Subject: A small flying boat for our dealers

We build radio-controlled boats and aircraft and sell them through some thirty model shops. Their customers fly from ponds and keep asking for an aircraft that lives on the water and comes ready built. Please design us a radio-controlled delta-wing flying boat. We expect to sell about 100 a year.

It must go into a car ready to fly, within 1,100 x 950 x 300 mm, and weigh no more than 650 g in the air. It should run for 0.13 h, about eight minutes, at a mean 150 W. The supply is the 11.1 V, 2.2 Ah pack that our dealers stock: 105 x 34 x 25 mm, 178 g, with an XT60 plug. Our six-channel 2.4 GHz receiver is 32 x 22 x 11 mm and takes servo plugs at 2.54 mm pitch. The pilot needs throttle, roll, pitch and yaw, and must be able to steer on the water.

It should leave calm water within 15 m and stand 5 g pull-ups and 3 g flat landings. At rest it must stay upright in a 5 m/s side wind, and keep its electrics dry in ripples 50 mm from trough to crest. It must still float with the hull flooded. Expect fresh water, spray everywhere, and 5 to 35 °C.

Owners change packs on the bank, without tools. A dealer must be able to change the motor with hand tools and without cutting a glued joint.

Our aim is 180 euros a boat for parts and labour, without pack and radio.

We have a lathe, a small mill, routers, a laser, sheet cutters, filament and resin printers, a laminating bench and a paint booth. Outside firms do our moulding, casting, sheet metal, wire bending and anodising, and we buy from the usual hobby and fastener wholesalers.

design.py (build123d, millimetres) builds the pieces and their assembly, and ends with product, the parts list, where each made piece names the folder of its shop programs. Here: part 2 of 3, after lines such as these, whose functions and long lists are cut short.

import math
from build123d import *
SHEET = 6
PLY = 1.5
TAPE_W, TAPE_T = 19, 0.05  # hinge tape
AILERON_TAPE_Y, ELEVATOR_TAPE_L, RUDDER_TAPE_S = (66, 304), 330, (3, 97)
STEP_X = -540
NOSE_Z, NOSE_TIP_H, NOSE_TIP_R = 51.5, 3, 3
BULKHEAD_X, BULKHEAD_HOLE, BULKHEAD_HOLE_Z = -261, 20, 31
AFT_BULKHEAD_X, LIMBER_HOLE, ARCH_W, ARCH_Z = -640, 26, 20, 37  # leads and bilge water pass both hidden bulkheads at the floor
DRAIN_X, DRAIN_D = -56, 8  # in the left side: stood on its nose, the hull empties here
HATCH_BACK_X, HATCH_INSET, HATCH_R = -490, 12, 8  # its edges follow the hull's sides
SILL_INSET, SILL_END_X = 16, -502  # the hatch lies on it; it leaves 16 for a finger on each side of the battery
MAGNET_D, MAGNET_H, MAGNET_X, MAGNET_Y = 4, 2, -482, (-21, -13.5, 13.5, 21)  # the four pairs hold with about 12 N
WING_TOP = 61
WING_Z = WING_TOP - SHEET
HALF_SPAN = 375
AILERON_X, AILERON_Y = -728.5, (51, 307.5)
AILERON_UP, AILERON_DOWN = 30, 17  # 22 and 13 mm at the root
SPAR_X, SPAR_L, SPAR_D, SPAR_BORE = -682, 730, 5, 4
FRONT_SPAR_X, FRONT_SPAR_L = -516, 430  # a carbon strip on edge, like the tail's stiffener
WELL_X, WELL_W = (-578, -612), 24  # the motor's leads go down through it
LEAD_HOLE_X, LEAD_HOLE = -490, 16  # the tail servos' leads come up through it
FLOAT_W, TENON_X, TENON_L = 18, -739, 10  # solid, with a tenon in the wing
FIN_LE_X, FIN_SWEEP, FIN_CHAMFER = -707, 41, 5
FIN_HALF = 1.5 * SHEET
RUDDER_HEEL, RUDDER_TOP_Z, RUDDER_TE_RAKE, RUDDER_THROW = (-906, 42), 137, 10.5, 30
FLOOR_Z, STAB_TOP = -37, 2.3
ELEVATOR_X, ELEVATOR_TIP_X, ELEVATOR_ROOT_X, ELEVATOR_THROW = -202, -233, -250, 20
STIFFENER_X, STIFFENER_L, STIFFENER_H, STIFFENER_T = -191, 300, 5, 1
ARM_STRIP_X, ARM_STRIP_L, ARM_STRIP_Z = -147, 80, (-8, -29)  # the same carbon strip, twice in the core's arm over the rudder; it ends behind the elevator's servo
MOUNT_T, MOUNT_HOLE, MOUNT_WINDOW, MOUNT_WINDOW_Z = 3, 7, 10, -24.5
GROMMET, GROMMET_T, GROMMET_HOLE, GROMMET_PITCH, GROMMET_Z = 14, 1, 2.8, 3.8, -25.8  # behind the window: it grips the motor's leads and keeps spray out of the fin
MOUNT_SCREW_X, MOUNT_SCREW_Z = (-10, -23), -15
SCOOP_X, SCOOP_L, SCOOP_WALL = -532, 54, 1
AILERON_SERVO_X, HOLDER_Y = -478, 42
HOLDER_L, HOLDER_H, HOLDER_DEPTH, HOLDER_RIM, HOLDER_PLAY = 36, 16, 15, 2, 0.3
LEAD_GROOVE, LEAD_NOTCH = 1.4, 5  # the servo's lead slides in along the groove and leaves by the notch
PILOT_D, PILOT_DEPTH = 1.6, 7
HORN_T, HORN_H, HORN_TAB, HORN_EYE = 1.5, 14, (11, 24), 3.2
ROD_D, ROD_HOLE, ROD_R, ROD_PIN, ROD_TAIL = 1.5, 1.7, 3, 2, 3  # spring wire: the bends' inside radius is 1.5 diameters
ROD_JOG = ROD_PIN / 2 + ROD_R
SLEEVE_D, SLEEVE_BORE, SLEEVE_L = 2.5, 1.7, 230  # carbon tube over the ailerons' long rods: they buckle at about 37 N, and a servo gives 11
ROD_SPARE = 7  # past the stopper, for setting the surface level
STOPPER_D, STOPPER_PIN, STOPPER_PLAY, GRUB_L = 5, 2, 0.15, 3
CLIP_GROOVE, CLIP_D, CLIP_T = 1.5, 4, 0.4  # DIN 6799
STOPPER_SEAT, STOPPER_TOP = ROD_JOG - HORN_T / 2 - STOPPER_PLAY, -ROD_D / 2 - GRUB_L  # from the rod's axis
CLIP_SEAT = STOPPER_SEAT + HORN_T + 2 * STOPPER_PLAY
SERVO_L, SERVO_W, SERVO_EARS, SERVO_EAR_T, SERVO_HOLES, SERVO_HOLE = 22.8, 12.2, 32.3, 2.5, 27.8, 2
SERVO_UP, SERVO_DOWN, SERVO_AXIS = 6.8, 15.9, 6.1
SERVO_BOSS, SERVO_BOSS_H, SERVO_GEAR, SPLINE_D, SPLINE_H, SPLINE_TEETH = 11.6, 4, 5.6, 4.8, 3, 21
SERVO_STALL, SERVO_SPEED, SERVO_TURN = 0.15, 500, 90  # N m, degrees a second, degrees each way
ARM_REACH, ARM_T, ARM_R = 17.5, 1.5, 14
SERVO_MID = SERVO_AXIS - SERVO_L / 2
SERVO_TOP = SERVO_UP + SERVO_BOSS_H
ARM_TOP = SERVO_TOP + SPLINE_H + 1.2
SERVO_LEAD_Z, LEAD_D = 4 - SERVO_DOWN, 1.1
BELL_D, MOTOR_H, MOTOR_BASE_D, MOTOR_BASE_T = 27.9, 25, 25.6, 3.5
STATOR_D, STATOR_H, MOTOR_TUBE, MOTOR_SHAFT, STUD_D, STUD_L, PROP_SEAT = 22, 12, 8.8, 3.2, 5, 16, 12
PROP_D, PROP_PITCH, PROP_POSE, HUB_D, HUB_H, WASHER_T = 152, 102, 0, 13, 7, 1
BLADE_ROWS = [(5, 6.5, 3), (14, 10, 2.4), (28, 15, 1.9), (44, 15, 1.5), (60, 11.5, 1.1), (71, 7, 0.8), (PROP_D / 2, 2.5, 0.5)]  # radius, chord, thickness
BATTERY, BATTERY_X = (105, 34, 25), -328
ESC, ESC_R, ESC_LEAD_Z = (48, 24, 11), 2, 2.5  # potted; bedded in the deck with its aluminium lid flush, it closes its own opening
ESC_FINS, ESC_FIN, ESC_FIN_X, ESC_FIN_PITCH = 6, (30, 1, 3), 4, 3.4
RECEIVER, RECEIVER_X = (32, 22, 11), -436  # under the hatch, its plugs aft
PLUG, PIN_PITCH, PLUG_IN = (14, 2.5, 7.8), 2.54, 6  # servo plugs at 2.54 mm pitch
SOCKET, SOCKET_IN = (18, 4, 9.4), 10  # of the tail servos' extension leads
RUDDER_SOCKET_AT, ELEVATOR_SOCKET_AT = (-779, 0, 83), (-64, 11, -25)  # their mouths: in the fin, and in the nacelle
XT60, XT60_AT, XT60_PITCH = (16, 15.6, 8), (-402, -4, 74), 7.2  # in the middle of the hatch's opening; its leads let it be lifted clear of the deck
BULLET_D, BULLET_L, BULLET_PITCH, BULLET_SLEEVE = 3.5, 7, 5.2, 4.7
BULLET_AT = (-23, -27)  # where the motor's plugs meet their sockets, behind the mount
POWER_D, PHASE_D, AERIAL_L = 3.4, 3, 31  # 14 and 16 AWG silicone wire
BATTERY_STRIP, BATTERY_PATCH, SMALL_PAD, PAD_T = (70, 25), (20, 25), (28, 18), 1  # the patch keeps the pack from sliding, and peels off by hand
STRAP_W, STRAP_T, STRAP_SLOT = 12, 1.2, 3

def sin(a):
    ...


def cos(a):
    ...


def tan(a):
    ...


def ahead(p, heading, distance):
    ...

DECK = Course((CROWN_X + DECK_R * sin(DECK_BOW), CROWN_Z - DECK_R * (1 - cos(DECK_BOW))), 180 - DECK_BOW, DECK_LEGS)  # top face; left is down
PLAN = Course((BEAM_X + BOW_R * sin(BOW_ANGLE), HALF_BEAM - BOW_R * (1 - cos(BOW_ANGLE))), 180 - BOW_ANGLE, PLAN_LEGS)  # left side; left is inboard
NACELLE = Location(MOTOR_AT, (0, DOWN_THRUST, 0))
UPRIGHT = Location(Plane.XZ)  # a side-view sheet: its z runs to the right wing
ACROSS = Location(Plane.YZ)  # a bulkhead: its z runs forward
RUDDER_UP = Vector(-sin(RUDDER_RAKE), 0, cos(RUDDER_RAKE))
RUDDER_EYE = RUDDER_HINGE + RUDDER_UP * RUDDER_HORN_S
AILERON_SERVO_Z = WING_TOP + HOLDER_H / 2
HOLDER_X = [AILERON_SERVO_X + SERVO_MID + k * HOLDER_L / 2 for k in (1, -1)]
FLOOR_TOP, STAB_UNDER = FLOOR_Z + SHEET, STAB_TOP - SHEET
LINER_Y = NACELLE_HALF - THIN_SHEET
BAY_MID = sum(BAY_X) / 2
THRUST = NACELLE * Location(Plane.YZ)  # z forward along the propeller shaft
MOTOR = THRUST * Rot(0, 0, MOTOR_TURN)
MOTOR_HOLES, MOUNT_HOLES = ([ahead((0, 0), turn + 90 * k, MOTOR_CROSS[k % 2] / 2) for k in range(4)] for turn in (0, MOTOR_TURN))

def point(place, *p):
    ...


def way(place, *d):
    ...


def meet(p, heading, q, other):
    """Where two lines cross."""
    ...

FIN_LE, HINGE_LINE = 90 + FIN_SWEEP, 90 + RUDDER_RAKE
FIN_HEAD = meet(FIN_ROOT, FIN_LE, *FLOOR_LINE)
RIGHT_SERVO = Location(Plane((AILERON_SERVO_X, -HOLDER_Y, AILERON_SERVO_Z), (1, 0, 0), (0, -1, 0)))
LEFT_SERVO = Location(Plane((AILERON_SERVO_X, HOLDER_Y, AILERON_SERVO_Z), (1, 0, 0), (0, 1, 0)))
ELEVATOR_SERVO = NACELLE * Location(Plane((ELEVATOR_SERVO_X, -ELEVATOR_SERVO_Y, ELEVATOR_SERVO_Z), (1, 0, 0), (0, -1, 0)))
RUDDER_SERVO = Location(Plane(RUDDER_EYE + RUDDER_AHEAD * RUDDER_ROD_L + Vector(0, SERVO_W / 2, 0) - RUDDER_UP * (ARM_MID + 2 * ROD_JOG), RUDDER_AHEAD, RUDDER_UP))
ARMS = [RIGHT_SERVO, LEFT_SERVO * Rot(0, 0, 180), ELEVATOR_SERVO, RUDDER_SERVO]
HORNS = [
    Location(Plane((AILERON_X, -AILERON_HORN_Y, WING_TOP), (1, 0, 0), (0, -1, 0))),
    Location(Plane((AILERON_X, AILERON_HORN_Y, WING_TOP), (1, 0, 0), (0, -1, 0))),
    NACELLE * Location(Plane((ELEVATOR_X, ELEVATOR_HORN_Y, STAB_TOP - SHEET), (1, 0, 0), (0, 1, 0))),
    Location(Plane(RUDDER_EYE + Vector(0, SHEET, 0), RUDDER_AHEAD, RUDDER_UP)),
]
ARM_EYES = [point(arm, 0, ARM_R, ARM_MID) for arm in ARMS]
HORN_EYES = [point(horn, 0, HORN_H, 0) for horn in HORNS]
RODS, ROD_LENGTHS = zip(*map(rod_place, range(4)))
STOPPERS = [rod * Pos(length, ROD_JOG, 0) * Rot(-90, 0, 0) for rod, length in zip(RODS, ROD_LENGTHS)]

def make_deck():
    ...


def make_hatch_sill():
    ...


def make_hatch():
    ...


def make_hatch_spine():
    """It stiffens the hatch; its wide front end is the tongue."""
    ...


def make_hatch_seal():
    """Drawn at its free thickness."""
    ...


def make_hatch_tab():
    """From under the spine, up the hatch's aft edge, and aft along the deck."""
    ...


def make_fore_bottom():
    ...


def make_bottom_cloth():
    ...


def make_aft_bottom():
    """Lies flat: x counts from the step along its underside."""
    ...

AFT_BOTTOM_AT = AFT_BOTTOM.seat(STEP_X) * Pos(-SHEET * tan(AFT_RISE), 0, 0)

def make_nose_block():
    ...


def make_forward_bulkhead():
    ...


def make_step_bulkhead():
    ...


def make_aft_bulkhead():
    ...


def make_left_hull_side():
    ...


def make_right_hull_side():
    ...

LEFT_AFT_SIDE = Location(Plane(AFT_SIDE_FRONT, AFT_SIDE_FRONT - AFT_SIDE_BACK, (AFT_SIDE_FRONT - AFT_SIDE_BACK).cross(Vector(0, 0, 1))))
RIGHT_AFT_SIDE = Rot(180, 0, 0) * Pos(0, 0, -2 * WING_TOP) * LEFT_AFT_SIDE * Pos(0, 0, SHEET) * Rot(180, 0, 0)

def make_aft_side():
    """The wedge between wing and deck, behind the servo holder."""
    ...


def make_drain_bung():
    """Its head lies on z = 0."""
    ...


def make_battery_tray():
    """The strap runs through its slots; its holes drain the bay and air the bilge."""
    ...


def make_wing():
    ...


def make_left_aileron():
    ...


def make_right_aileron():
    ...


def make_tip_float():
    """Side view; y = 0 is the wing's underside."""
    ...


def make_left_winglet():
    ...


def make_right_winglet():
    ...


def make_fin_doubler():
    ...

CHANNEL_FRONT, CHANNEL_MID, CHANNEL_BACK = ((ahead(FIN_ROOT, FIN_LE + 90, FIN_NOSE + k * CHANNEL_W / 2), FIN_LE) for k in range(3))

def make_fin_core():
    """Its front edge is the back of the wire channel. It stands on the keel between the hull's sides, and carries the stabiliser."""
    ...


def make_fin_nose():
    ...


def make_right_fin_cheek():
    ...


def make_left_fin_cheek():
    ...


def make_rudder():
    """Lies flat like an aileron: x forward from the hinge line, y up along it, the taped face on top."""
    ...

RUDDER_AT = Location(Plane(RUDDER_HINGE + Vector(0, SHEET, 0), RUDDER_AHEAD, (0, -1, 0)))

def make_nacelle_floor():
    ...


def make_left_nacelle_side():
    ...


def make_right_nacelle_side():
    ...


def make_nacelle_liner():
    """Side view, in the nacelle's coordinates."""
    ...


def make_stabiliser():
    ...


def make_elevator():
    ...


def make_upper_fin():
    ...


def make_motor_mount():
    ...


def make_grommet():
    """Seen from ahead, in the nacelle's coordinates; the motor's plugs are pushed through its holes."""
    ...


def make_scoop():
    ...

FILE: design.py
def servo_holder(left):
    """In the servo's coordinates: its ears lie on z = 0. It closes the hull's side from the wing up to the deck."""
    top = [(x - AILERON_SERVO_X, DECK.value(x, SHEET) - AILERON_SERVO_Z) for x in HOLDER_X]
    with BuildPart() as holder:
        for length, depth in [(SERVO_L, -HOLDER_DEPTH), (SERVO_EARS, HOLDER_RIM)]:  # the rim holds the silicone that the servo is bedded in
            with BuildSketch():
                Polygon(*top, *((x, -HOLDER_H / 2) for x, _ in reversed(top)), align=None)
                with Locations((SERVO_MID, 0)):
                    Rectangle(length + 2 * HOLDER_PLAY, SERVO_W + 2 * HOLDER_PLAY, mode=Mode.SUBTRACT)
            extrude(amount=depth)
        with Locations((SERVO_MID + SERVO_HOLES / 2, 0), (SERVO_MID - SERVO_HOLES / 2, 0)):
            Hole(PILOT_D / 2, PILOT_DEPTH)
        with Locations((SERVO_AXIS, 0, SERVO_LEAD_Z + 2)):
            Box(HOLDER_L / 2, LEAD_NOTCH, HOLDER_DEPTH, align=(Align.MIN, Align.CENTER, Align.MAX), mode=Mode.SUBTRACT)
        with Locations((SERVO_AXIS, LEAD_NOTCH / 2, 0)):
            Box(HOLDER_PLAY + LEAD_GROOVE, (SERVO_W - LEAD_NOTCH) / 2 + HOLDER_PLAY, HOLDER_DEPTH, align=(Align.MIN, Align.MIN, Align.MAX), mode=Mode.SUBTRACT)
        if left:
            mirror(about=Plane.XZ, mode=Mode.REPLACE)
    return holder.part


def make_right_servo_holder():
    return servo_holder(False)


def make_left_servo_holder():
    return servo_holder(True)


# ---- Linkages
def make_control_horn():
    front, back = HORN_TAB
    with BuildPart() as horn:
        with BuildSketch():
            with BuildLine():
                rim = CenterArc((0, HORN_H), HORN_EYE, -65, 185)
                Polyline(rim @ 1, (-back - 2, 1.5), (-back - 2, 0), (-back, 0), (-back, 0.2 - SHEET), (-front, 0.2 - SHEET), (-front, 0), (2 - front, 0), (3.5 - front, SHEET), rim @ 0)
            make_face()
            with Locations((0, HORN_H)):
                Circle(STOPPER_PIN / 2 + 0.1, mode=Mode.SUBTRACT)
        extrude(amount=HORN_T / 2, both=True)
    return horn.part


def rod_corners(length):
    """A Z-bend through the servo's arm at x = 0; the straight end passes the horn's stopper at x = length."""
    return [(-ROD_R - ROD_TAIL, -ROD_JOG), (0, -ROD_JOG), (0, ROD_JOG), (length + ROD_SPARE, ROD_JOG)]


def pushrod(length):
    corners = rod_corners(length)
    with BuildPart() as rod:
        with BuildLine():
            FilletPolyline(*corners, radius=ROD_R)
        with BuildSketch(Plane(corners[0], z_dir=(1, 0, 0))):
            Circle(ROD_D / 2)
        sweep()
    return rod.part


def make_aileron_pushrod():
    return pushrod(ROD_LENGTHS[0])


def make_elevator_pushrod():
    return pushrod(ROD_LENGTHS[2])


def make_rudder_pushrod():
    return pushrod(ROD_LENGTHS[3])


def make_linkage_stopper():
    """The rod runs along x; the pin turns in the horn, and a set screw from below clamps the rod."""
    head = CLIP_SEAT + CLIP_T + 0.05
    with BuildPart() as stopper:
        for diameter, low, high in [(STOPPER_D, STOPPER_TOP, STOPPER_SEAT), (STOPPER_PIN, STOPPER_SEAT, CLIP_SEAT), (CLIP_GROOVE, CLIP_SEAT, head), (STOPPER_PIN, head, head + 0.8)]:
            with Locations((0, 0, (low + high) / 2)):
                Cylinder(diameter / 2, high - low)
        Cylinder(1.5, -STOPPER_TOP, align=(Align.CENTER, Align.CENTER, Align.MAX), mode=Mode.SUBTRACT)
        Cylinder(ROD_D / 2 + 0.05, STOPPER_D + 1, rotation=(0, 90, 0), mode=Mode.SUBTRACT)
    return stopper.part


def make_stopper_clip():
    with BuildPart() as clip:
        with BuildSketch():
            Circle(CLIP_D / 2)
            Circle(CLIP_GROOVE / 2, mode=Mode.SUBTRACT)
            Rectangle(CLIP_D, 0.85 * CLIP_GROOVE, align=(Align.MIN, Align.CENTER), mode=Mode.SUBTRACT)
        extrude(amount=CLIP_T)
    return clip.part


def block(length, width, height, radius=0):
    """A bought strip, pad or case that stands on z = 0."""
    with BuildPart() as part:
        Box(length, width, height, align=(Align.CENTER, Align.CENTER, Align.MIN))
        if radius:
            fillet(part.edges().filter_by(Axis.X), radius)
    return part.part


def carbon_tube(diameter, bore, length):
    with BuildPart() as tube:
        with BuildSketch(Plane.YZ):
            Circle(diameter / 2)
            Circle(bore / 2, mode=Mode.SUBTRACT)
        extrude(amount=length / 2, both=True)
    return tube.part


# ---- Bought drives and electrics
def make_servo_case():
    """Its ears lie on z = 0; the output is the z axis."""
    with BuildPart() as case:
        with Locations((SERVO_MID, 0, (SERVO_UP - SERVO_DOWN) / 2)):
            Box(SERVO_L, SERVO_W, SERVO_UP + SERVO_DOWN)
        fillet(case.edges().filter_by(Axis.Z), 0.6)
        with BuildSketch():
            with Locations((SERVO_MID, 0)):
                RectangleRounded(SERVO_EARS, SERVO_W, 1)
                with GridLocations(SERVO_HOLES, 0, 2, 1):
                    Circle(SERVO_HOLE / 2 + 0.05, mode=Mode.SUBTRACT)
        extrude(amount=SERVO_EAR_T)
        with BuildSketch(Plane.XY.offset(SERVO_UP)):
            Circle(SERVO_BOSS / 2)
            with Locations((-SERVO_BOSS / 2 - 0.8, 0)):
                Circle(SERVO_GEAR / 2)
        extrude(amount=SERVO_BOSS_H)
        with Locations((0, 0, SERVO_TOP)):
            Hole(SPLINE_D / 2 + 0.2, 2)
    return case.part


def make_servo_output():
    with BuildPart() as output:
        with BuildSketch(Plane.XY.offset(SERVO_TOP - 2)):
            Circle(SPLINE_D / 2)
        extrude(amount=SPLINE_H + 2)
        with Locations((0, 0, SERVO_TOP + SPLINE_H)):
            with PolarLocations(SPLINE_D / 2, SPLINE_TEETH):
                Box(0.5, 0.3, 2 * SPLINE_H - 0.8, mode=Mode.SUBTRACT)
    return output.part


def make_servo_arm():
    """Points along y; its outer hole is opened up for the pushrod."""
    hub, tip = SPLINE_D / 2 + 1.2, 2
    with BuildPart() as arm:
        with BuildSketch(Plane.XY.offset(SERVO_TOP + 0.5)):
            Circle(hub)
        extrude(amount=ARM_TOP - SERVO_TOP - 0.5)
        with BuildSketch(Plane.XY.offset(ARM_TOP)):
            Polygon((hub - 0.4, 0), (tip, ARM_REACH - tip), (-tip, ARM_REACH - tip), (0.4 - hub, 0), align=None)
            with Locations((0, ARM_REACH - tip)):
                Circle(tip)
            with Locations((0, ARM_R)):
                Circle(ROD_HOLE / 2, mode=Mode.SUBTRACT)
            with Locations((0, ARM_R - 3), (0, ARM_R - 5.5)):
                Circle(0.5, mode=Mode.SUBTRACT)
        extrude(amount=-ARM_T)
        with BuildSketch(Plane.XY.offset(SERVO_TOP)):
            Circle(SPLINE_D / 2 + 0.03)
        extrude(amount=SPLINE_H, mode=Mode.SUBTRACT)
        with Locations((0, 0, ARM_TOP + 0.5)):  # the arm's screw, drawn as part of it
            Cylinder(1.8, 1)
            with PolarLocations(0, 2, 0, 180):
                Box(2.4, 0.5, 1, mode=Mode.SUBTRACT)
    return arm.part


def make_motor_base():
    with BuildPart() as base:
        with BuildSketch():
            Circle(MOTOR_BASE_D / 2)
            with PolarLocations(MOTOR_BASE_D / 2, 4, 45):
                Circle(4.4, mode=Mode.SUBTRACT)
            with Locations(*MOTOR_HOLES):
                Circle(1.5, mode=Mode.SUBTRACT)
        extrude(amount=MOTOR_BASE_T)
        with BuildSketch():  # holds the two ball bearings and carries the stator
            Circle(MOTOR_TUBE / 2)
        extrude(amount=MOTOR_H - 3)
        Hole(MOTOR_SHAFT / 2 + 0.05, MOTOR_H)
    return base.part


def make_motor_stator():
    with BuildPart() as stator:
        with Locations((0, 0, (MOTOR_BASE_T + MOTOR_H - 2.6) / 2)):
            Cylinder(STATOR_D / 2, STATOR_H)
            Cylinder(STATOR_D / 2 - 1, MOTOR_H - MOTOR_BASE_T - 3.4)  # the coils' heads
            Cylinder(MOTOR_TUBE / 2, MOTOR_H, mode=Mode.SUBTRACT)
            with PolarLocations(STATOR_D / 2 - 2, 12):
                Box(6.5, 0.9, MOTOR_H, mode=Mode.SUBTRACT)
    return stator.part


def make_motor_bell():
    with BuildPart() as bell:
        with BuildSketch(Plane.XY.offset(MOTOR_BASE_T + 0.5)):  # steel ring with its magnets
            Circle(BELL_D / 2)
            Circle(STATOR_D / 2 + 0.25, mode=Mode.SUBTRACT)
        extrude(amount=MOTOR_H - MOTOR_BASE_T - 1.5)
        with BuildSketch(Plane.XY.offset(MOTOR_H - 2.5)):
            Circle(BELL_D / 2)
            with PolarLocations((PROP_SEAT + STATOR_D) / 4 + 0.3, 6, 30):
                RectangleRounded(4.4, 4.8, 0.9, mode=Mode.SUBTRACT)
        extrude(amount=1.5)
        chamfer(bell.edges().group_by(Axis.Z)[-1].sort_by(SortBy.LENGTH)[-1], 0.6)
        for diameter, low, high in [(MOTOR_SHAFT, 0.5, MOTOR_H), (PROP_SEAT, MOTOR_H - 2.5, MOTOR_H), (STUD_D, MOTOR_H, MOTOR_H + STUD_L)]:
            with Locations((0, 0, (low + high) / 2)):
                Cylinder(diameter / 2, high - low)
        chamfer(bell.edges().group_by(Axis.Z)[-1], 0.5)
    return bell.part


def make_propeller():
    """Right-handed: it pulls along z when it turns about z."""
    with BuildPart() as blade:
        for radius, chord, thick in BLADE_ROWS:
            with BuildSketch(Plane((radius, 0, HUB_H / 2), (0, 1, 0), (1, 0, 0))):
                Ellipse(chord / 2, thick / 2, rotation=math.degrees(math.atan2(PROP_PITCH, 2 * math.pi * radius)))
        loft()
    with BuildPart() as propeller:
        Cylinder(HUB_D / 2, HUB_H, align=(Align.CENTER, Align.CENTER, Align.MIN))
        with PolarLocations(0, 2):
            add(blade.part)
        Hole(STUD_D / 2 + 0.03, HUB_H + 1)
    return propeller.part


def make_battery_strap():
    """Runs over the battery, through the tray's slots and across its underside."""
    high = PLY + 2 * PAD_T + BATTERY[2]
    with BuildPart() as strap:
        with BuildSketch(Plane.YZ):
            with Locations((0, high / 2)):
                RectangleRounded(BATTERY[1] + 2 * STRAP_T, high + 2 * STRAP_T, STRAP_T)
                Rectangle(BATTERY[1], high, mode=Mode.SUBTRACT)
        extrude(amount=STRAP_W / 2, both=True)
    return strap.part


def make_speed_controller():
    length, width, height = ESC
    with BuildPart() as controller:
        with BuildSketch():
            RectangleRounded(length, width, ESC_R)
        extrude(amount=height)
        with Locations((ESC_FIN_X, 0, height)):
            with GridLocations(0, ESC_FIN_PITCH, 1, ESC_FINS):
                Box(*ESC_FIN, align=(Align.CENTER, Align.CENTER, Align.MIN))
        with BuildSketch(Plane.YZ.offset(-length / 2)):  # sockets for 3.5 mm bullet plugs
            with Locations((0, ESC_LEAD_Z)):
                with GridLocations(BULLET_PITCH, 0, 3, 1):
                    Circle(BULLET_D / 2 - 0.02)
        extrude(amount=BULLET_L, mode=Mode.SUBTRACT)
    return controller.part


def make_bullet_plug():
    with BuildPart() as plug:
        for diameter, length in [(BULLET_D, BULLET_L - 0.5), (BULLET_SLEEVE, -BULLET_L)]:
            with BuildSketch(Plane.YZ):
                Circle(diameter / 2)
            extrude(amount=length)
    return plug.part


def make_bullet_socket():
    with BuildPart() as socket:
        for diameter, length, mode in [(BULLET_SLEEVE, 2 * BULLET_L, Mode.ADD), (BULLET_D - 0.04, BULLET_L, Mode.SUBTRACT)]:
            with BuildSketch(Plane.YZ):
                Circle(diameter / 2)
            extrude(amount=length, mode=mode)
    return socket.part


def make_servo_socket():
    """Its mouth is at x = 0 and looks aft."""
    with BuildPart() as socket:
        Box(*SOCKET, align=(Align.MIN, Align.CENTER, Align.CENTER))
        Box(2 * SOCKET_IN, PLUG[1], PLUG[2] - 0.04, mode=Mode.SUBTRACT)
    return socket.part


def make_receiver():
    length, width, height = RECEIVER
    with BuildPart() as receiver:
        add(block(length, width, height, 1))
        with Locations((-length / 2, 0, height / 2)):  # six channels, three pins each
            with GridLocations(0, PIN_PITCH, 1, 6):
                Box(2 * PLUG_IN, PLUG[1], PLUG[2] - 0.04, mode=Mode.SUBTRACT)
        with BuildSketch(Plane((length / 4, 1 - width / 2, height - 3), z_dir=(-sin(35), -cos(35), 0))):  # aerial, on the side away from the controller's leads
            Circle(LEAD_D / 2)
        extrude(amount=AERIAL_L)
    return receiver.part


def xt60_outline(inset):
    """The chamfered corners key it."""
    with BuildSketch() as outline:
        Rectangle(XT60[1] - 2 * inset, XT60[2] - 2 * inset)
        chamfer(outline.vertices().group_by(Axis.X)[-1], 2)
    return outline.sketch


def xt60(male):
    shell, nose = xt60_outline(0), xt60_outline(1)
    with BuildPart() as plug:
        extrude(Plane.YZ * shell, amount=-XT60[0] if male else XT60[0] / 2)
        extrude(Plane.YZ * nose, amount=-XT60[0] / 2, mode=Mode.SUBTRACT if male else Mode.ADD)
    return plug.part


TAIL = NACELLE * Pos(0, 0, STAB_TOP - SHEET)
WING = Pos(0, 0, WING_Z)
SERVOS = [RIGHT_SERVO, LEFT_SERVO, ELEVATOR_SERVO, RUDDER_SERVO]
BATTERY_Z, RECEIVER_Z = WING_Z + 2 * PAD_T, WING_TOP + 2 * PAD_T
CONTROLLER = DECK.seat(SCOOP_X) * Pos(-SCOOP_L / 2, 0, -ESC[2])
PLUG_X, PLUG_Z = RECEIVER_X - RECEIVER[0] / 2 + PLUG_IN - PLUG[0], RECEIVER_Z + RECEIVER[2] / 2
PLUG_Y = [k * PIN_PITCH for k in (-2.5, 2.5, 1.5, -1.5, -0.5)]  # right and left aileron, elevator, rudder, throttle
SOCKETS = [NACELLE * Pos(*ELEVATOR_SOCKET_AT), Pos(*RUDDER_SOCKET_AT)]
SERVO_PLUGS = [*(Pos(PLUG_X + PLUG[0] / 2, y, PLUG_Z) for y in PLUG_Y), *(socket * Pos(SOCKET_IN - PLUG[0] / 2, 0, 0) for socket in SOCKETS)]
CONTROLLER_BULLETS = [CONTROLLER * Pos(-ESC[0] / 2, k * BULLET_PITCH, ESC_LEAD_Z) for k in (-1, 0, 1)]
MOTOR_BULLETS = [NACELLE * Pos(BULLET_AT[0], k * BULLET_PITCH, BULLET_AT[1]) * Rot(0, 180, 0) for k in (-1, 0, 1)]
XT60_PLACE = Pos(*XT60_AT) * Rot(0, 0, -90)
PROPELLER = THRUST * Pos(0, 0, MOTOR_H)
MOUNT_SCREWS = [NACELLE * Pos(x, k * LINER_Y, MOUNT_SCREW_Z) * Rot(-90 * k, 0, 0) for k in (-1, 1) for x in MOUNT_SCREW_X]
CORES = {-1: "brown rubber", 0: "red rubber", 1: "orange rubber"}  # ground, 5 V, signal


def lead(d, finish, *corners):
    """A cable in the airframe along these corners, bent at a radius of over three diameters."""
    corners = [Vector(*p) for p in corners]
    ways = [(b - a).normalized() for a, b in zip(corners, corners[1:])]
    points = [(corners[0], ways[0])]
    for corner, before, after in zip(corners[1:], ways, ways[1:]):
        angle = before.get_angle(after)
        back = max(3.2 * d * tan(angle / 2), d)
        apex = [(corner + (after - before).normalized() * back * tan(angle / 4), (before + after).normalized())] if angle > 60 else []
        points += [(corner - before * back, before), *apex, (corner + after * back, after)]
    points.append((corners[-1], ways[-1]))
    points = [points[0], *(b for a, b in zip(points, points[1:]) if (b[0] - a[0]).dot(a[1]) > 0.5)]
    return {"d": d, "finish": finish, "through": [["frame", [round(v, 2) for v in p], [round(v, 3) for v in w]] for p, w in points]}


def in_channel(z, across, y=0):
    """A point of the fin's channel at this height, so far ahead of its middle."""
    x, z = meet(ahead(CHANNEL_MID[0], FIN_SWEEP, across), FIN_LE, (0, z), 0)
    return Vector(x, y, z)


def motor_wire(k, colour):
    """The motor's own lead, through the mount's window and the grommet to its plug."""
    y, front = k * PHASE_D, PHASE_D / 2 + 0.4
    return lead(PHASE_D, colour, point(NACELLE, front, y, -9), point(NACELLE, front, y, BULLET_AT[1]), point(MOTOR_BULLETS[k + 1], -BULLET_L, 0, 0))


def phase_wire(k, colour):
    """The extension: from its socket down the fin, round a slack loop in the afterbody, to its plug in the speed controller."""
    y, across, socket, plug = k * BULLET_PITCH, 0.5 - k * (PHASE_D + 0.1), MOTOR_BULLETS[k + 1], CONTROLLER_BULLETS[k + 1]
    start, knee, turn = point(socket, 2 * BULLET_L, 0, 0), in_channel(FIN_HEAD[1] - 4, across), point(plug, -BULLET_L - 10, 0, 0)
    return lead(PHASE_D, colour, start, (knee.X, y / 4, start.Z + 0.5), knee, in_channel(ARCH_Z + 2 - k * PHASE_D, across), (AFT_BULKHEAD_X, y, ARCH_Z - 4),
                (WELL_X[0] - 20, y, 23), (STEP_X - 15, y, 21), (STEP_X - 15, y, 42), (turn.X, y, 42), turn, point(plug, -BULLET_L, 0, 0))


def to_plug(n, core, run):
    """The last run, forward into the receiver's plug n."""
    return [(PLUG_X - run, PLUG_Y[n], PLUG_Z + core * LEAD_D), (PLUG_X, PLUG_Y[n], PLUG_Z + core * PIN_PITCH)]


def servo_lead(n, core):
    """A tail servo's own lead, to its plug."""
    start, end = point(SERVOS[n], SERVO_AXIS, core * LEAD_D, SERVO_LEAD_Z), point(SERVO_PLUGS[n + 3], -PLUG[0] / 2, 0, core * PIN_PITCH)
    return lead(LEAD_D, CORES[core], start, end)


def tail_lead(n, core, side, across, *start):
    """The extension: down the channel, through both hidden bulkheads, and up through the wing to the receiver."""
    y, z = side * 8.5, ARCH_Z + core * LEAD_D
    return lead(LEAD_D, CORES[core], *start, in_channel(ARCH_Z - 3, across, core * LEAD_D), (FIN_LE_X + 20, y, z - 2), (LEAD_HOLE_X + core * LEAD_D, y, z - 2), *to_plug(n, core, PLUG_X - LEAD_HOLE_X + core * LEAD_D))


def elevator_lead(core):
    start, top = point(SOCKETS[0], SOCKET[0], 0, core * PIN_PITCH), point(NACELLE, 0, 0, STAB_UNDER).Z - 5
    turn, across = start + Vector(6 - core * LEAD_D, 0, 0), -5
    drop = in_channel(FIN_HEAD[1], across, core * LEAD_D)
    return tail_lead(2, core, 1, across, start, turn, (turn.X, start.Y + core * LEAD_D, top), (drop.X, drop.Y, top), drop)


def rudder_lead(core):
    start, across = point(SOCKETS[1], SOCKET[0], 0, core * PIN_PITCH), -6.5
    return tail_lead(3, core, -1, across, start, in_channel(RUDDER_SOCKET_AT[2] - 4, across, core * LEAD_D))


def aileron_lead(n, core):
    """It doubles back, so that the receiver can be lifted out."""
    start, side = point(SERVOS[n], SERVO_AXIS, 0, SERVO_LEAD_Z) + Vector(0, 0, core * LEAD_D), 2 * n - 1
    return lead(LEAD_D, CORES[core], start, start + Vector(18, 0, 0), (start.X + 18, side * 18, start.Z), (PLUG_X - 16, side * 18, start.Z), *to_plug(n, core, 16))


def throttle_lead(core):
    start = point(CONTROLLER, ESC[0] / 2, -6, ESC_LEAD_Z + core * LEAD_D)
    return lead(LEAD_D, CORES[core], start, (SILL_END_X - 6, PLUG_Y[4], PLUG_Z + core * LEAD_D), *to_plug(4, core, 12))


def battery_wire(k, colour):
    """Out of the pack's right flank, and round into its plug."""
    end, x = point(XT60_PLACE, XT60[0] / 2, k * XT60_PITCH / 2, 0), BATTERY_X - BATTERY[0] / 2 + 7 - 2 * k
    y = -BATTERY[1] / 2 - 13.5 + 2 * k
    return lead(POWER_D, colour, (x, -BATTERY[1] / 2, end.Z), (x, y, end.Z), (end.X, y, end.Z), end)


def controller_wire(k, colour):
    """Between the servo holders and round the receiver's left side, with 30 of slack."""
    start, end, z = point(CONTROLLER, ESC[0] / 2, 7 + 2 * k, ESC_LEAD_Z), point(XT60_PLACE, -XT60[0], k * XT60_PITCH / 2, 0), WING_TOP + POWER_D / 2 + 0.5
    return lead(POWER_D, colour, start, start + Vector(8, 0, 0), (SILL_END_X, 21 + 2 * k, z), (HOLDER_X[0], 21 + 2 * k, z), (RECEIVER_X, 31 + 2 * k, z), (end.X, 31 + 2 * k, end.Z), end)


if __name__ == "__main__":
    aft_side, liner, tip_float = make_aft_side(), make_nacelle_liner(), make_tip_float()
    horn, aileron_rod, case, output, arm = make_control_horn(), make_aileron_pushrod(), make_servo_case(), make_servo_output(), make_servo_arm()
    aileron_tape, sleeve = block(TAPE_W, AILERON_TAPE_Y[1] - AILERON_TAPE_Y[0], TAPE_T), carbon_tube(SLEEVE_D, SLEEVE_BORE, SLEEVE_L)
    plug, socket, bullet, bullet_socket = block(*PLUG), make_servo_socket(), make_bullet_plug(), make_bullet_socket()
    stopper, clip = make_linkage_stopper(), make_stopper_clip()
    arm_strip = block(ARM_STRIP_L, STIFFENER_H, STIFFENER_T)

    with BuildPart() as magnet:
        Cylinder(MAGNET_D / 2, MAGNET_H, align=(Align.CENTER, Align.CENTER, Align.MIN))
    with BuildPart() as motor_screw:
        with BuildSketch(Plane.XZ):
            Polygon((0, -6), (1.5, -6), (1.5, 0), (2.85, 0), (2.85, 0.3), (2.4, 1), (1.4, 1.65), (0, 1.65), align=None)
        revolve(axis=Axis.Z)
        with BuildSketch(Plane.XY.offset(1.65)):
            RegularPolygon(1, 6, major_radius=False)
        extrude(amount=-1.1, mode=Mode.SUBTRACT)
    with BuildPart() as tapping_screw:
        with BuildSketch(Plane.XZ):
            Polygon((0, -8), (0.2, -8), (1, -6.4), (1, 0), (1.9, 0), (1.9, 0.95), (1.3, 1.65), (0, 1.65), align=None)
        revolve(axis=Axis.Z)
        with Locations((0, 0, 1.65)):
            with PolarLocations(0, 2, 0, 180):
                Box(2, 0.4, 1.6, mode=Mode.SUBTRACT)
    with BuildPart() as set_screw:
        Cylinder(1.5, GRUB_L, align=(Align.CENTER, Align.CENTER, Align.MAX))
        chamfer(set_screw.edges().group_by(Axis.Z)[0], 0.35)
        with BuildSketch():
            RegularPolygon(0.75, 6, major_radius=False)
        extrude(amount=-1.2, mode=Mode.SUBTRACT)
    with BuildPart() as washer:
        Cylinder(5, WASHER_T, align=(Align.CENTER, Align.CENTER, Align.MIN))
        Hole(2.65, 2 * WASHER_T)
    with BuildPart() as nut:
        with BuildSketch():
            RegularPolygon(4, 6, major_radius=False)
        extrude(amount=4.7)
        with Locations((0, 0, 4.7)):
            Cone(3.75, 3.2, 1.5, align=(Align.CENTER, Align.CENTER, Align.MIN))
        Hole(STUD_D / 2, 7)

    assembly = Compound(children=[
        Location() * make_fore_bottom(),  # Fore bottom-1
        Location() * make_bottom_cloth(),  # Bottom cloth-1
        AFT_BOTTOM_AT * make_aft_bottom(),  # Aft bottom-1
        Location() * make_nose_block(),  # Nose block-1
        Pos(BULKHEAD_X - SHEET, 0, 0) * ACROSS * make_forward_bulkhead(),  # Forward bulkhead-1
        Pos(STEP_X, 0, 0) * ACROSS * make_step_bulkhead(),  # Step bulkhead-1
        Pos(AFT_BULKHEAD_X, 0, 0) * ACROSS * make_aft_bulkhead(),  # Aft bulkhead-1
        Location() * make_right_hull_side(),  # Right hull side-1
        Location() * make_left_hull_side(),  # Left hull side-1

        *[place * aft_side for place in (RIGHT_AFT_SIDE, LEFT_AFT_SIDE)],  # Aft side
        Location(PLAN.wall(DRAIN_X, NOSE_Z)) * make_drain_bung(),  # Drain bung-1
        Location() * make_deck(),  # Deck-1
        Location() * make_hatch_sill(),  # Hatch sill-1
        Location() * make_hatch(),  # Hatch-1
        Location() * make_hatch_spine(),  # Hatch spine-1
        Location() * make_hatch_seal(),  # Hatch seal-1
        DECK.seat(HATCH_BACK_X) * make_hatch_tab(),  # Hatch tab-1
        *[DECK.seat(MAGNET_X, SHEET) * Pos(0, y, z) * magnet.part for z in (-MAGNET_H, 0) for y in MAGNET_Y],  # Magnet
        DECK.seat(SCOOP_X) * make_scoop(),  # Scoop-1
        WING * make_wing(),  # Wing-1
        WING * Pos(SPAR_X, 0, SPAR_D / 2) * Rot(0, 0, 90) * carbon_tube(SPAR_D, SPAR_BORE, SPAR_L),  # Spar-1
        WING * Pos(FRONT_SPAR_X, 0, 0) * block(STIFFENER_T, FRONT_SPAR_L, STIFFENER_H),  # Front spar-1
        WING * make_right_aileron(),  # Right aileron-1
        WING * make_left_aileron(),  # Left aileron-1
        *[Pos(AILERON_X, k * sum(AILERON_TAPE_Y) / 2, WING_TOP) * aileron_tape for k in (-1, 1)],  # Aileron hinge tape
        *[Pos(0, y, WING_Z) * UPRIGHT * tip_float for y in (FLOAT_W - HALF_SPAN, HALF_SPAN)],  # Tip float
        Location() * make_right_winglet(),  # Right winglet-1
        Location() * make_left_winglet(),  # Left winglet-1
        WING * Pos(BAY_MID, 0, -PLY) * make_battery_tray(),  # Battery tray-1
        Pos(0, 0, WING_TOP) * make_fin_doubler(),  # Fin doubler-1
        Pos(0, SHEET / 2, 0) * UPRIGHT * make_fin_core(),  # Fin core-1
        *[NACELLE * Pos(ARM_STRIP_X, 0, z - STIFFENER_T / 2) * arm_strip for z in ARM_STRIP_Z],  # Arm strip
        Pos(0, SHEET / 2, 0) * UPRIGHT * make_fin_nose(),  # Fin nose-1
        Pos(0, -SHEET / 2, 0) * UPRIGHT * make_right_fin_cheek(),  # Right fin cheek-1
        Pos(0, FIN_HALF, 0) * UPRIGHT * make_left_fin_cheek(),  # Left fin cheek-1
        RUDDER_AT * make_rudder(),  # Rudder-1
        RUDDER_AT * Pos(0, sum(RUDDER_TAPE_S) / 2, SHEET) * block(TAPE_W, RUDDER_TAPE_S[1] - RUDDER_TAPE_S[0], TAPE_T),  # Rudder hinge tape-1
        NACELLE * Pos(0, 0, FLOOR_Z) * make_nacelle_floor(),  # Nacelle floor-1
        NACELLE * make_right_nacelle_side(),  # Right nacelle side-1
        NACELLE * make_left_nacelle_side(),  # Left nacelle side-1
        *[NACELLE * Pos(0, y, 0) * UPRIGHT * liner for y in (PLY - LINER_Y, LINER_Y)],  # Nacelle liner
        TAIL * make_stabiliser(),  # Stabiliser-1
        TAIL * Pos(STIFFENER_X, 0, 0) * block(STIFFENER_T, STIFFENER_L, STIFFENER_H),  # Tail stiffener-1
        TAIL * make_elevator(),  # Elevator-1
        TAIL * Pos(ELEVATOR_X, 0, SHEET) * block(TAPE_W, ELEVATOR_TAPE_L, TAPE_T),  # Elevator hinge tape-1
        Pos(0, SHEET / 2, 0) * UPRIGHT * make_upper_fin(),  # Upper fin-1
        NACELLE * make_motor_mount(),  # Motor mount-1
        NACELLE * Pos(-MOUNT_T - GROMMET_T, 0, 0) * ACROSS * make_grommet(),  # Grommet-1
        *[place * tapping_screw.part for place in MOUNT_SCREWS],  # Mount screw
        MOTOR * make_motor_base(),  # Motor base-1
        MOTOR * make_motor_stator(),  # Motor stator-1
        MOTOR * make_motor_bell(),  # Motor bell-1
        *[MOTOR * Pos(*hole, -MOUNT_T) * Rot(180, 0, 0) * motor_screw.part for hole in MOTOR_HOLES],  # Motor screw
        PROPELLER * Rot(0, 0, PROP_POSE) * make_propeller(),  # Propeller-1
        PROPELLER * Pos(0, 0, HUB_H) * washer.part,  # Propeller washer-1
        PROPELLER * Pos(0, 0, HUB_H + WASHER_T) * nut.part,  # Propeller nut-1
        RIGHT_SERVO * make_right_servo_holder(),  # Right servo holder-1
        LEFT_SERVO * make_left_servo_holder(),  # Left servo holder-1
        *[place * case for place in SERVOS],  # Servo case
        *[place * output for place in ARMS],  # Servo output
        *[place * arm for place in ARMS],  # Servo arm
        *[place * Pos(SERVO_MID + k * SERVO_HOLES / 2, 0, SERVO_EAR_T) * tapping_screw.part for place in SERVOS[:2] for k in (1, -1)],  # Servo screw
        *[place * horn for place in HORNS],  # Control horn
        *[place * aileron_rod for place in RODS[:2]],  # Aileron pushrod
        *[place * Pos(ROD_LENGTHS[0] / 2, ROD_JOG, 0) * sleeve for place in RODS[:2]],  # Pushrod sleeve
        RODS[2] * make_elevator_pushrod(),  # Elevator pushrod-1
        RODS[3] * make_rudder_pushrod(),  # Rudder pushrod-1
        *[place * stopper for place in STOPPERS],  # Linkage stopper
        *[place * Pos(0, 0, CLIP_SEAT) * clip for place in STOPPERS],  # Stopper clip
        *[place * Pos(0, 0, STOPPER_TOP) * Rot(180, 0, 0) * set_screw.part for place in STOPPERS],  # Stopper screw
        WING * Pos(BAY_MID, 0, 0) * block(*BATTERY_STRIP, PAD_T),  # Battery hook pad-1
        WING * Pos(BATTERY_X, 0, PAD_T) * block(*BATTERY_PATCH, PAD_T),  # Battery loop pad-1
        Pos(BATTERY_X, 0, BATTERY_Z) * block(*BATTERY, 2),  # Battery-1
        WING * Pos(BAY_MID, 0, -PLY) * make_battery_strap(),  # Battery strap-1
        Pos(RECEIVER_X, 0, WING_TOP) * block(*SMALL_PAD, PAD_T),  # Hook pad-1
        Pos(RECEIVER_X, 0, WING_TOP + PAD_T) * block(*SMALL_PAD, PAD_T),  # Loop pad-1
        CONTROLLER * make_speed_controller(),  # Speed controller-1
        *[place * bullet for place in CONTROLLER_BULLETS + MOTOR_BULLETS],  # Motor plug
        *[place * bullet_socket for place in MOTOR_BULLETS],  # Motor socket
        Pos(RECEIVER_X, 0, RECEIVER_Z) * make_receiver(),  # Receiver-1
        *[place * Pos(0, 0, -PLUG[2] / 2) * plug for place in SERVO_PLUGS],  # Servo plug
        *[place * socket for place in SOCKETS],  # Servo socket
        XT60_PLACE * xt60(True),  # Controller plug-1
        XT60_PLACE * xt60(False),  # Battery plug-1
    ])

    def made(name, material, finish, **more):
        return {"folder": name.lower().replace(" ", "_"), "material": material, "finish": finish, **more}

    def bought(name, material, finish, grams, **more):
        return {"bought": name, "material": material, "finish": finish, "grams": grams, **more}

    def glue(one, *others):
        return [[one, other, "glue"] for other in others]

    def put(copies, direction=None, travel=60, **more):
        return {"put": copies.split(", "), **({"from": list(direction), "travel": travel} if direction else {}), **more}

    def copies(name, *numbers):
        return ", ".join(f"{name}-{k}" for k in numbers)

    WHITE, GREEN, PURPLE = "white plastic", "#62b80a plastic", "#70207a plastic"
    UP, DOWN, FORE, AFT, LEFT, RIGHT = (0, 0, 1), (0, 0, -1), (1, 0, 0), (-1, 0, 0), (0, 1, 0), (0, -1, 0)
    SHAFT, TAIL_UP, DECK_UP = way(NACELLE, 1, 0, 0), way(NACELLE, 0, 0, 1), way(DECK.seat(MAGNET_X), 0, 0, 1)
    SERVO = "hobby servo micro 9 g, plastic gears, potentiometer, 0.15 N m"
    OUTRUNNER = "brushless outrunner motor 2212, 2200 KV, 11.1 V 250 W, two ball bearings, shaft 5"
    HOOKS, SMALL_HOOKS = "self-adhesive hook-and-loop tape, 25 wide", "self-adhesive hook-and-loop tape 18 x 28"
    TAPE = "waterproof polyester film tape 19 x 0.05"
    # name, panel, hinge, axis, tape, pushrod, range, the horn's radius
    SURFACES = [
        ("right aileron", "Right aileron-1", (AILERON_X, -sum(AILERON_Y) / 2, WING_TOP), LEFT, "Aileron hinge tape-1", "Aileron pushrod-1", [-AILERON_DOWN, AILERON_UP], HORN_H),
        ("left aileron", "Left aileron-1", (AILERON_X, sum(AILERON_Y) / 2, WING_TOP), LEFT, "Aileron hinge tape-2", "Aileron pushrod-2", [-AILERON_DOWN, AILERON_UP], HORN_H),
        ("elevator", "Elevator-1", point(NACELLE, ELEVATOR_X, 0, STAB_TOP), LEFT, "Elevator hinge tape-1", "Elevator pushrod-1", [-ELEVATOR_THROW, ELEVATOR_THROW], HORN_H + SHEET),
        ("rudder", "Rudder-1", RUDDER_EYE, RUDDER_UP, "Rudder hinge tape-1", "Rudder pushrod-1", [-RUDDER_THROW, RUDDER_THROW], HORN_H + SHEET),
    ]
    bodies = {"frame": ["Fore bottom-1"], "propeller": ["Motor bell-1", "Propeller-1", "Propeller washer-1", "Propeller nut-1"]}
    joints = [{"name": "propeller", "type": "hinge", "on": "frame", "moves": "propeller", "at": PROPELLER.position, "axis": SHAFT}]
    drives = [{"joint": "propeller", "by": ["Motor stator-1", "Motor bell-1"], "rated": 0.09, "peak": 0.12, "speed": 19000 * 6}]
    loops = []
    for k, (name, panel, hinge, axis, tape, rod, throw, radius) in enumerate(SURFACES):
        n, out = k + 1, way(SERVOS[k], 0, 0, 1)
        bodies.update({name: [panel, f"Control horn-{n}"], f"{name} servo": [f"Servo output-{n}", f"Servo arm-{n}"], f"{name} rod": [rod, f"Linkage stopper-{n}", f"Stopper clip-{n}", f"Stopper screw-{n}"]})
        joints += [
            {"name": name, "type": "hinge", "on": "frame", "moves": name, "at": hinge, "axis": axis, "range": throw, "flexes": tape},
            {"name": f"{name} servo", "type": "hinge", "on": "frame", "moves": f"{name} servo", "at": point(SERVOS[k], 0, 0, SERVO_TOP), "axis": out, "range": [-SERVO_TURN, SERVO_TURN]},  # its own travel; the transmitter holds it to the surface's
            {"name": f"{name} rod", "type": "hinge", "on": f"{name} servo", "moves": f"{name} rod", "at": ARM_EYES[k], "axis": out},
        ]
        loops.append({"between": [f"{name} rod", name], "at": HORN_EYES[k], "axis": out})
        drives.append({"joint": name, "by": [f"Servo case-{n}", f"Servo output-{n}"], "rated": round(SERVO_STALL / 3 * radius / ARM_R, 3), "peak": round(SERVO_STALL * radius / ARM_R, 3), "speed": round(SERVO_SPEED * ARM_R / radius)})
    bodies["right aileron rod"].append("Pushrod sleeve-1")
    bodies["left aileron rod"].append("Pushrod sleeve-2")

    def servo(n):
        return f"Servo case-{n}, Servo output-{n}, Servo arm-{n}"

    def eye(n):
        return [put(f"Linkage stopper-{n}", -way(STOPPERS[n - 1], 0, 0, 1), 8), put(f"Stopper clip-{n}", -way(STOPPERS[n - 1], 1, 0, 0), 6)]

    def clamp(n):
        return put(f"Stopper screw-{n}", -way(STOPPERS[n - 1], 0, 0, 1), 8)

    def linkage(n):
        """The rod is hooked into the servo's arm, slid into the stopper, and clamped with the surface level."""
        return [*eye(n), put(SURFACES[n - 1][5], in_place="threaded"), clamp(n)]

    def hung_aileron(n, side):
        """The sleeve goes over the hooked-in rod; the aileron follows from aft, its stopper over the rod's end."""
        name, aft = f"{side.lower()} aileron", way(RODS[n - 1], 1, 0, 0)
        return [put(f"Aileron pushrod-{n}", in_place="threaded"), put(f"Pushrod sleeve-{n}", aft, SLEEVE_L + 30),
                {"group": name, "steps": [put(f"{side} aileron-1"), put(f"Control horn-{n}", UP), *eye(n)]}, put(f"@{name}", aft), put(f"Aileron hinge tape-{n}", UP), clamp(n)]

    def held_servo(n, side, out):
        return [{"group": f"{side.lower()} servo", "steps": [put(f"{side} servo holder-1"), put(servo(n), out, 30), put(copies("Servo screw", 2 * n - 1, 2 * n), out, 20)]}, put(f"@{side.lower()} servo", UP)]

    def lined_side(n, side, out):
        return [{"group": f"{side.lower()} nacelle side", "steps": [put(f"Nacelle liner-{n}"), put(f"{side} nacelle side-1", out)]}, put(f"@{side.lower()} nacelle side", TAIL_UP)]

    product = {
        "name": "Radio-controlled delta-wing flying boat",
        "yearly": 100,
        "pieces": {
            **{name: made(name, "foam", WHITE) for name in (
                "Fore bottom", "Aft bottom", "Nose block", "Forward bulkhead", "Step bulkhead", "Aft bulkhead", "Right hull side", "Left hull side", "Aft side", "Deck", "Hatch sill", "Hatch",
                "Wing", "Right aileron", "Left aileron", "Tip float", "Fin core", "Fin nose", "Right fin cheek", "Left fin cheek", "Rudder",
                "Nacelle floor", "Right nacelle side", "Left nacelle side", "Stabiliser", "Elevator", "Upper fin")},
            **{name: made(name, "plywood", "oak") for name in ("Fin doubler", "Battery tray", "Hatch spine", "Nacelle liner")},  # birch under brown varnish
            **{name: made(name, "PETG", finish) for name, finish in [("Right winglet", GREEN), ("Left winglet", GREEN), ("Scoop", "#2f7336 plastic"), ("Right servo holder", PURPLE), ("Left servo holder", PURPLE)]},
            "Motor mount": made("Motor mount", "ASA", "black plastic"),  # the motor's base reaches about 65 C
            **{name: made(name, "stainless spring steel 301", "stainless steel") for name in ("Aileron pushrod", "Elevator pushrod", "Rudder pushrod")},
            "Grommet": made("Grommet", "rubber EPDM", WHITE),
            "Control horn": made("Control horn", "PET", WHITE),
            "Bottom cloth": made("Bottom cloth", "fabric", WHITE),  # glass cloth in epoxy
            "Spar": bought("pultruded carbon tube 5 x 4 x 730", "carbon fibre", "black plastic", 8),
            "Front spar": bought("pultruded carbon strip 5 x 1 x 430", "carbon fibre", "black plastic", 3.3),
            "Tail stiffener": bought("pultruded carbon strip 5 x 1 x 300", "carbon fibre", "black plastic", 2.3),
            "Arm strip": bought("pultruded carbon strip 5 x 1 x 80", "carbon fibre", "black plastic", 0.6),
            **{f"{name} hinge tape": bought(TAPE, "PET", WHITE, grams, flexible=True) for name, grams in [("Aileron", 0.3), ("Elevator", 0.45), ("Rudder", 0.12)]},
            "Pushrod sleeve": bought("pultruded carbon tube 2.5 x 1.7 x 230", "carbon fibre", "black plastic", 0.95),
            "Magnet": {"bought": "MAGNET 4x2"},
            "Hatch seal": bought("self-adhesive closed-cell EPDM sponge strip 2 x 4, soft", "foam", WHITE, 0.6),
            "Hatch tab": bought("polyester ribbon 12 x 0.3", "fabric", WHITE, 0.15, flexible=True),
            "Drain bung": bought("silicone blanking plug with head, for a hole of 8", "silicone", WHITE, 0.7),
            "Motor base": bought(OUTRUNNER, "aluminium 7075", "black anodised", 7.4, threads=[{"male": False, "d": 3, "pitch": 0.5, "from": [*hole, 0], "to": [*hole, MOTOR_BASE_T]} for hole in MOTOR_HOLES]),
            "Motor stator": bought(OUTRUNNER, "copper on silicon steel", "copper", 22.3),
            "Motor bell": bought(OUTRUNNER, "aluminium and steel", "grey anodised", 23.3, threads=[{"male": True, "d": STUD_D, "pitch": 0.8, "from": [0, 0, MOTOR_H], "to": [0, 0, MOTOR_H + STUD_L]}]),
            "Motor screw": {"bought": "ISO7380 M3x6", "material": "stainless steel A2", "finish": "stainless steel"},  # locked by a nylon patch
            "Propeller": bought("propeller 6 x 4 inch, right-handed, bore 5", "PA6-GF30", "light grey plastic", 6),
            "Propeller washer": {"bought": "ISO7089 M5", "material": "stainless steel A2", "finish": "stainless steel"},
            "Propeller nut": {"bought": "ISO7040 M5", "material": "stainless steel A2", "finish": "stainless steel"},
            "Servo case": bought(SERVO, "PC", "#e6e2d8 plastic", 8.3),
            "Servo output": bought(SERVO, "acetal (POM)", WHITE, 0.3),
            "Servo arm": bought(SERVO, "PA6", "#b4c8f0 plastic", 0.4),
            **{name: {"bought": "TAPPING 2x8", "material": "stainless steel A2", "finish": "stainless steel"} for name in ("Servo screw", "Mount screw")},
            "Linkage stopper": bought("pushrod linkage stopper, grooved pin 2, for 1.5 wire", "stainless steel 303", "stainless steel", 0.85, threads=[{"male": False, "d": 3, "pitch": 0.5, "from": [0, 0, STOPPER_TOP], "to": [0, 0, 0]}]),
            "Stopper clip": {"bought": "DIN6799 1.5", "material": "stainless steel A2", "finish": "stainless steel"},
            "Stopper screw": {"bought": "ISO4026 M3x3", "material": "stainless steel A2", "finish": "stainless steel"},  # locked by a nylon patch
            "Battery": bought("lithium polymer battery pack 3S 11.1 V 2.2 Ah 30C, with balance lead", "lithium polymer cells in foil", "#dcdcdc plastic", 178),
            "Battery hook pad": bought(HOOKS, "PA6", WHITE, 0.9),
            "Battery loop pad": bought(HOOKS, "PA6", WHITE, 0.2),
            "Battery strap": bought("hook-and-loop strap 12 x 200", "fabric", WHITE, 1.5),
            "Hook pad": bought(SMALL_HOOKS, "PA6", WHITE, 0.25),
            "Loop pad": bought(SMALL_HOOKS, "PA6", WHITE, 0.2),
            "Speed controller": bought("waterproof brushless speed controller 30 A, 11.1 V, potted under a finned aluminium lid, with 5 V 3 A regulator, overload protection and low-voltage cut-off", "potted circuit board and aluminium", "black anodised", 32),
            "Receiver": bought("radio receiver 2.4 GHz, 6 channels, 5 V, with failsafe, coated", "circuit board in ABS", "dark grey plastic", 8),
            "Motor plug": bought("bullet plug 3.5 mm, 40 A, in heat-shrink", "brass", "gold", 0.7),
            "Motor socket": bought("bullet socket 3.5 mm, 40 A, in heat-shrink", "brass", "black plastic", 0.8),
            "Servo socket": bought("socket of a servo extension lead, 3 pins at 2.54 mm, keyed, 3 A", "PA6", "black plastic", 0.5),
            "Servo plug": bought("servo plug, 3 pins at 2.54 mm, keyed, 3 A", "PA6", "black plastic", 0.3),
            "Controller plug": bought("XT60 connector pair, 60 A", "PA6", "yellow plastic", 3.4),
            "Battery plug": bought("XT60 connector pair, 60 A", "PA6", "yellow plastic", 3.4),
        },
        "bodies": bodies,
        # Glue is epoxy, thickened in the hull's seams. Tapes, pads, the seal and the grommet stick by their own adhesive.
        # All four servos, the speed controller and the scoop are bedded in silicone that fills their play and peels off
        "joins": [
            *glue("Fore bottom-1", "Bottom cloth-1", "Nose block-1", "Forward bulkhead-1", "Step bulkhead-1"),
            *glue("Aft bottom-1", "Step bulkhead-1", "Aft bulkhead-1", "Fin core-1", "Right fin cheek-1", "Left fin cheek-1"),
            *glue("Wing-1", "Spar-1", "Front spar-1", "Forward bulkhead-1", "Step bulkhead-1", "Aft bulkhead-1", "Battery tray-1", "Deck-1", "Fin nose-1", "Right fin cheek-1", "Left fin cheek-1", "Fin doubler-1",
                  "Right winglet-1", "Left winglet-1", "Tip float-1", "Tip float-2", "Aileron hinge tape-1", "Aileron hinge tape-2", "Hook pad-1"),
            *[join for n, side in ((1, "Right"), (2, "Left")) for join in (
                *glue(f"{side} hull side-1", "Wing-1", "Deck-1", "Hatch sill-1", "Fore bottom-1", "Aft bottom-1", "Nose block-1", "Forward bulkhead-1", "Step bulkhead-1", "Aft bulkhead-1", f"{side} fin cheek-1"),
                *glue(f"{side} servo holder-1", "Wing-1", "Deck-1", f"{side} hull side-1", f"Aft side-{n}", f"Servo case-{n}"),
                *glue(f"Aft side-{n}", "Wing-1", "Deck-1"),
                *glue(f"{side} fin cheek-1", "Fin core-1", "Fin nose-1", "Nacelle floor-1"),
                *glue(f"{side} nacelle side-1", "Nacelle floor-1", "Stabiliser-1", f"Nacelle liner-{n}"),
                *glue(f"Nacelle liner-{n}", "Nacelle floor-1", "Stabiliser-1"),
                *glue(f"Aileron pushrod-{n}", f"Pushrod sleeve-{n}"))],
            *glue("Deck-1", "Nose block-1", "Hatch sill-1", "Speed controller-1", "Scoop-1"), *glue("Scoop-1", "Speed controller-1"),
            *glue("Hatch sill-1", "Magnet-1", "Magnet-2", "Magnet-3", "Magnet-4"),
            *glue("Hatch-1", "Magnet-5", "Magnet-6", "Magnet-7", "Magnet-8", "Hatch spine-1", "Hatch seal-1"), *glue("Hatch spine-1", "Hatch tab-1"),
            *[[f"Magnet-{k}", f"Magnet-{k + 4}", "magnet"] for k in (1, 2, 3, 4)],
            ["Drain bung-1", "Left hull side-1", "press"],
            *glue("Fin core-1", "Arm strip-1", "Arm strip-2", "Rudder hinge tape-1", "Nacelle floor-1", "Stabiliser-1", "Servo case-3", "Servo case-4"),
            *glue("Servo case-3", "Nacelle floor-1"), *glue("Motor mount-1", "Grommet-1"),
            *glue("Stabiliser-1", "Tail stiffener-1", "Upper fin-1", "Elevator hinge tape-1"),
            *glue("Right aileron-1", "Aileron hinge tape-1", "Control horn-1"),
            *glue("Left aileron-1", "Aileron hinge tape-2", "Control horn-2"),
            *glue("Elevator-1", "Elevator hinge tape-1", "Control horn-3"),
            *glue("Rudder-1", "Rudder hinge tape-1", "Control horn-4"),
            *glue("Battery-1", "Battery loop pad-1"), *glue("Battery tray-1", "Battery hook pad-1"), *glue("Receiver-1", "Loop pad-1"),
            # Each loop pad grips its hook pad and peels off it, and the strap closes on itself the same way
            ["Battery strap-1", "Battery-1", "tie"],
            # The plugs hold by their spring contacts and are pulled by hand
            *[[f"Motor plug-{k}", "Speed controller-1", "press"] for k in (1, 2, 3)],
            *[[f"Motor plug-{k + 3}", f"Motor socket-{k}", "press"] for k in (1, 2, 3)],
            *[[f"Servo plug-{k}", "Receiver-1", "press"] for k in (1, 2, 3, 4, 5)],
            *[[f"Servo plug-{k + 5}", f"Servo socket-{k}", "press"] for k in (1, 2)],
        ],
        "joints": joints,
        "loops": loops,
        "drives": drives,
        "balances": True,
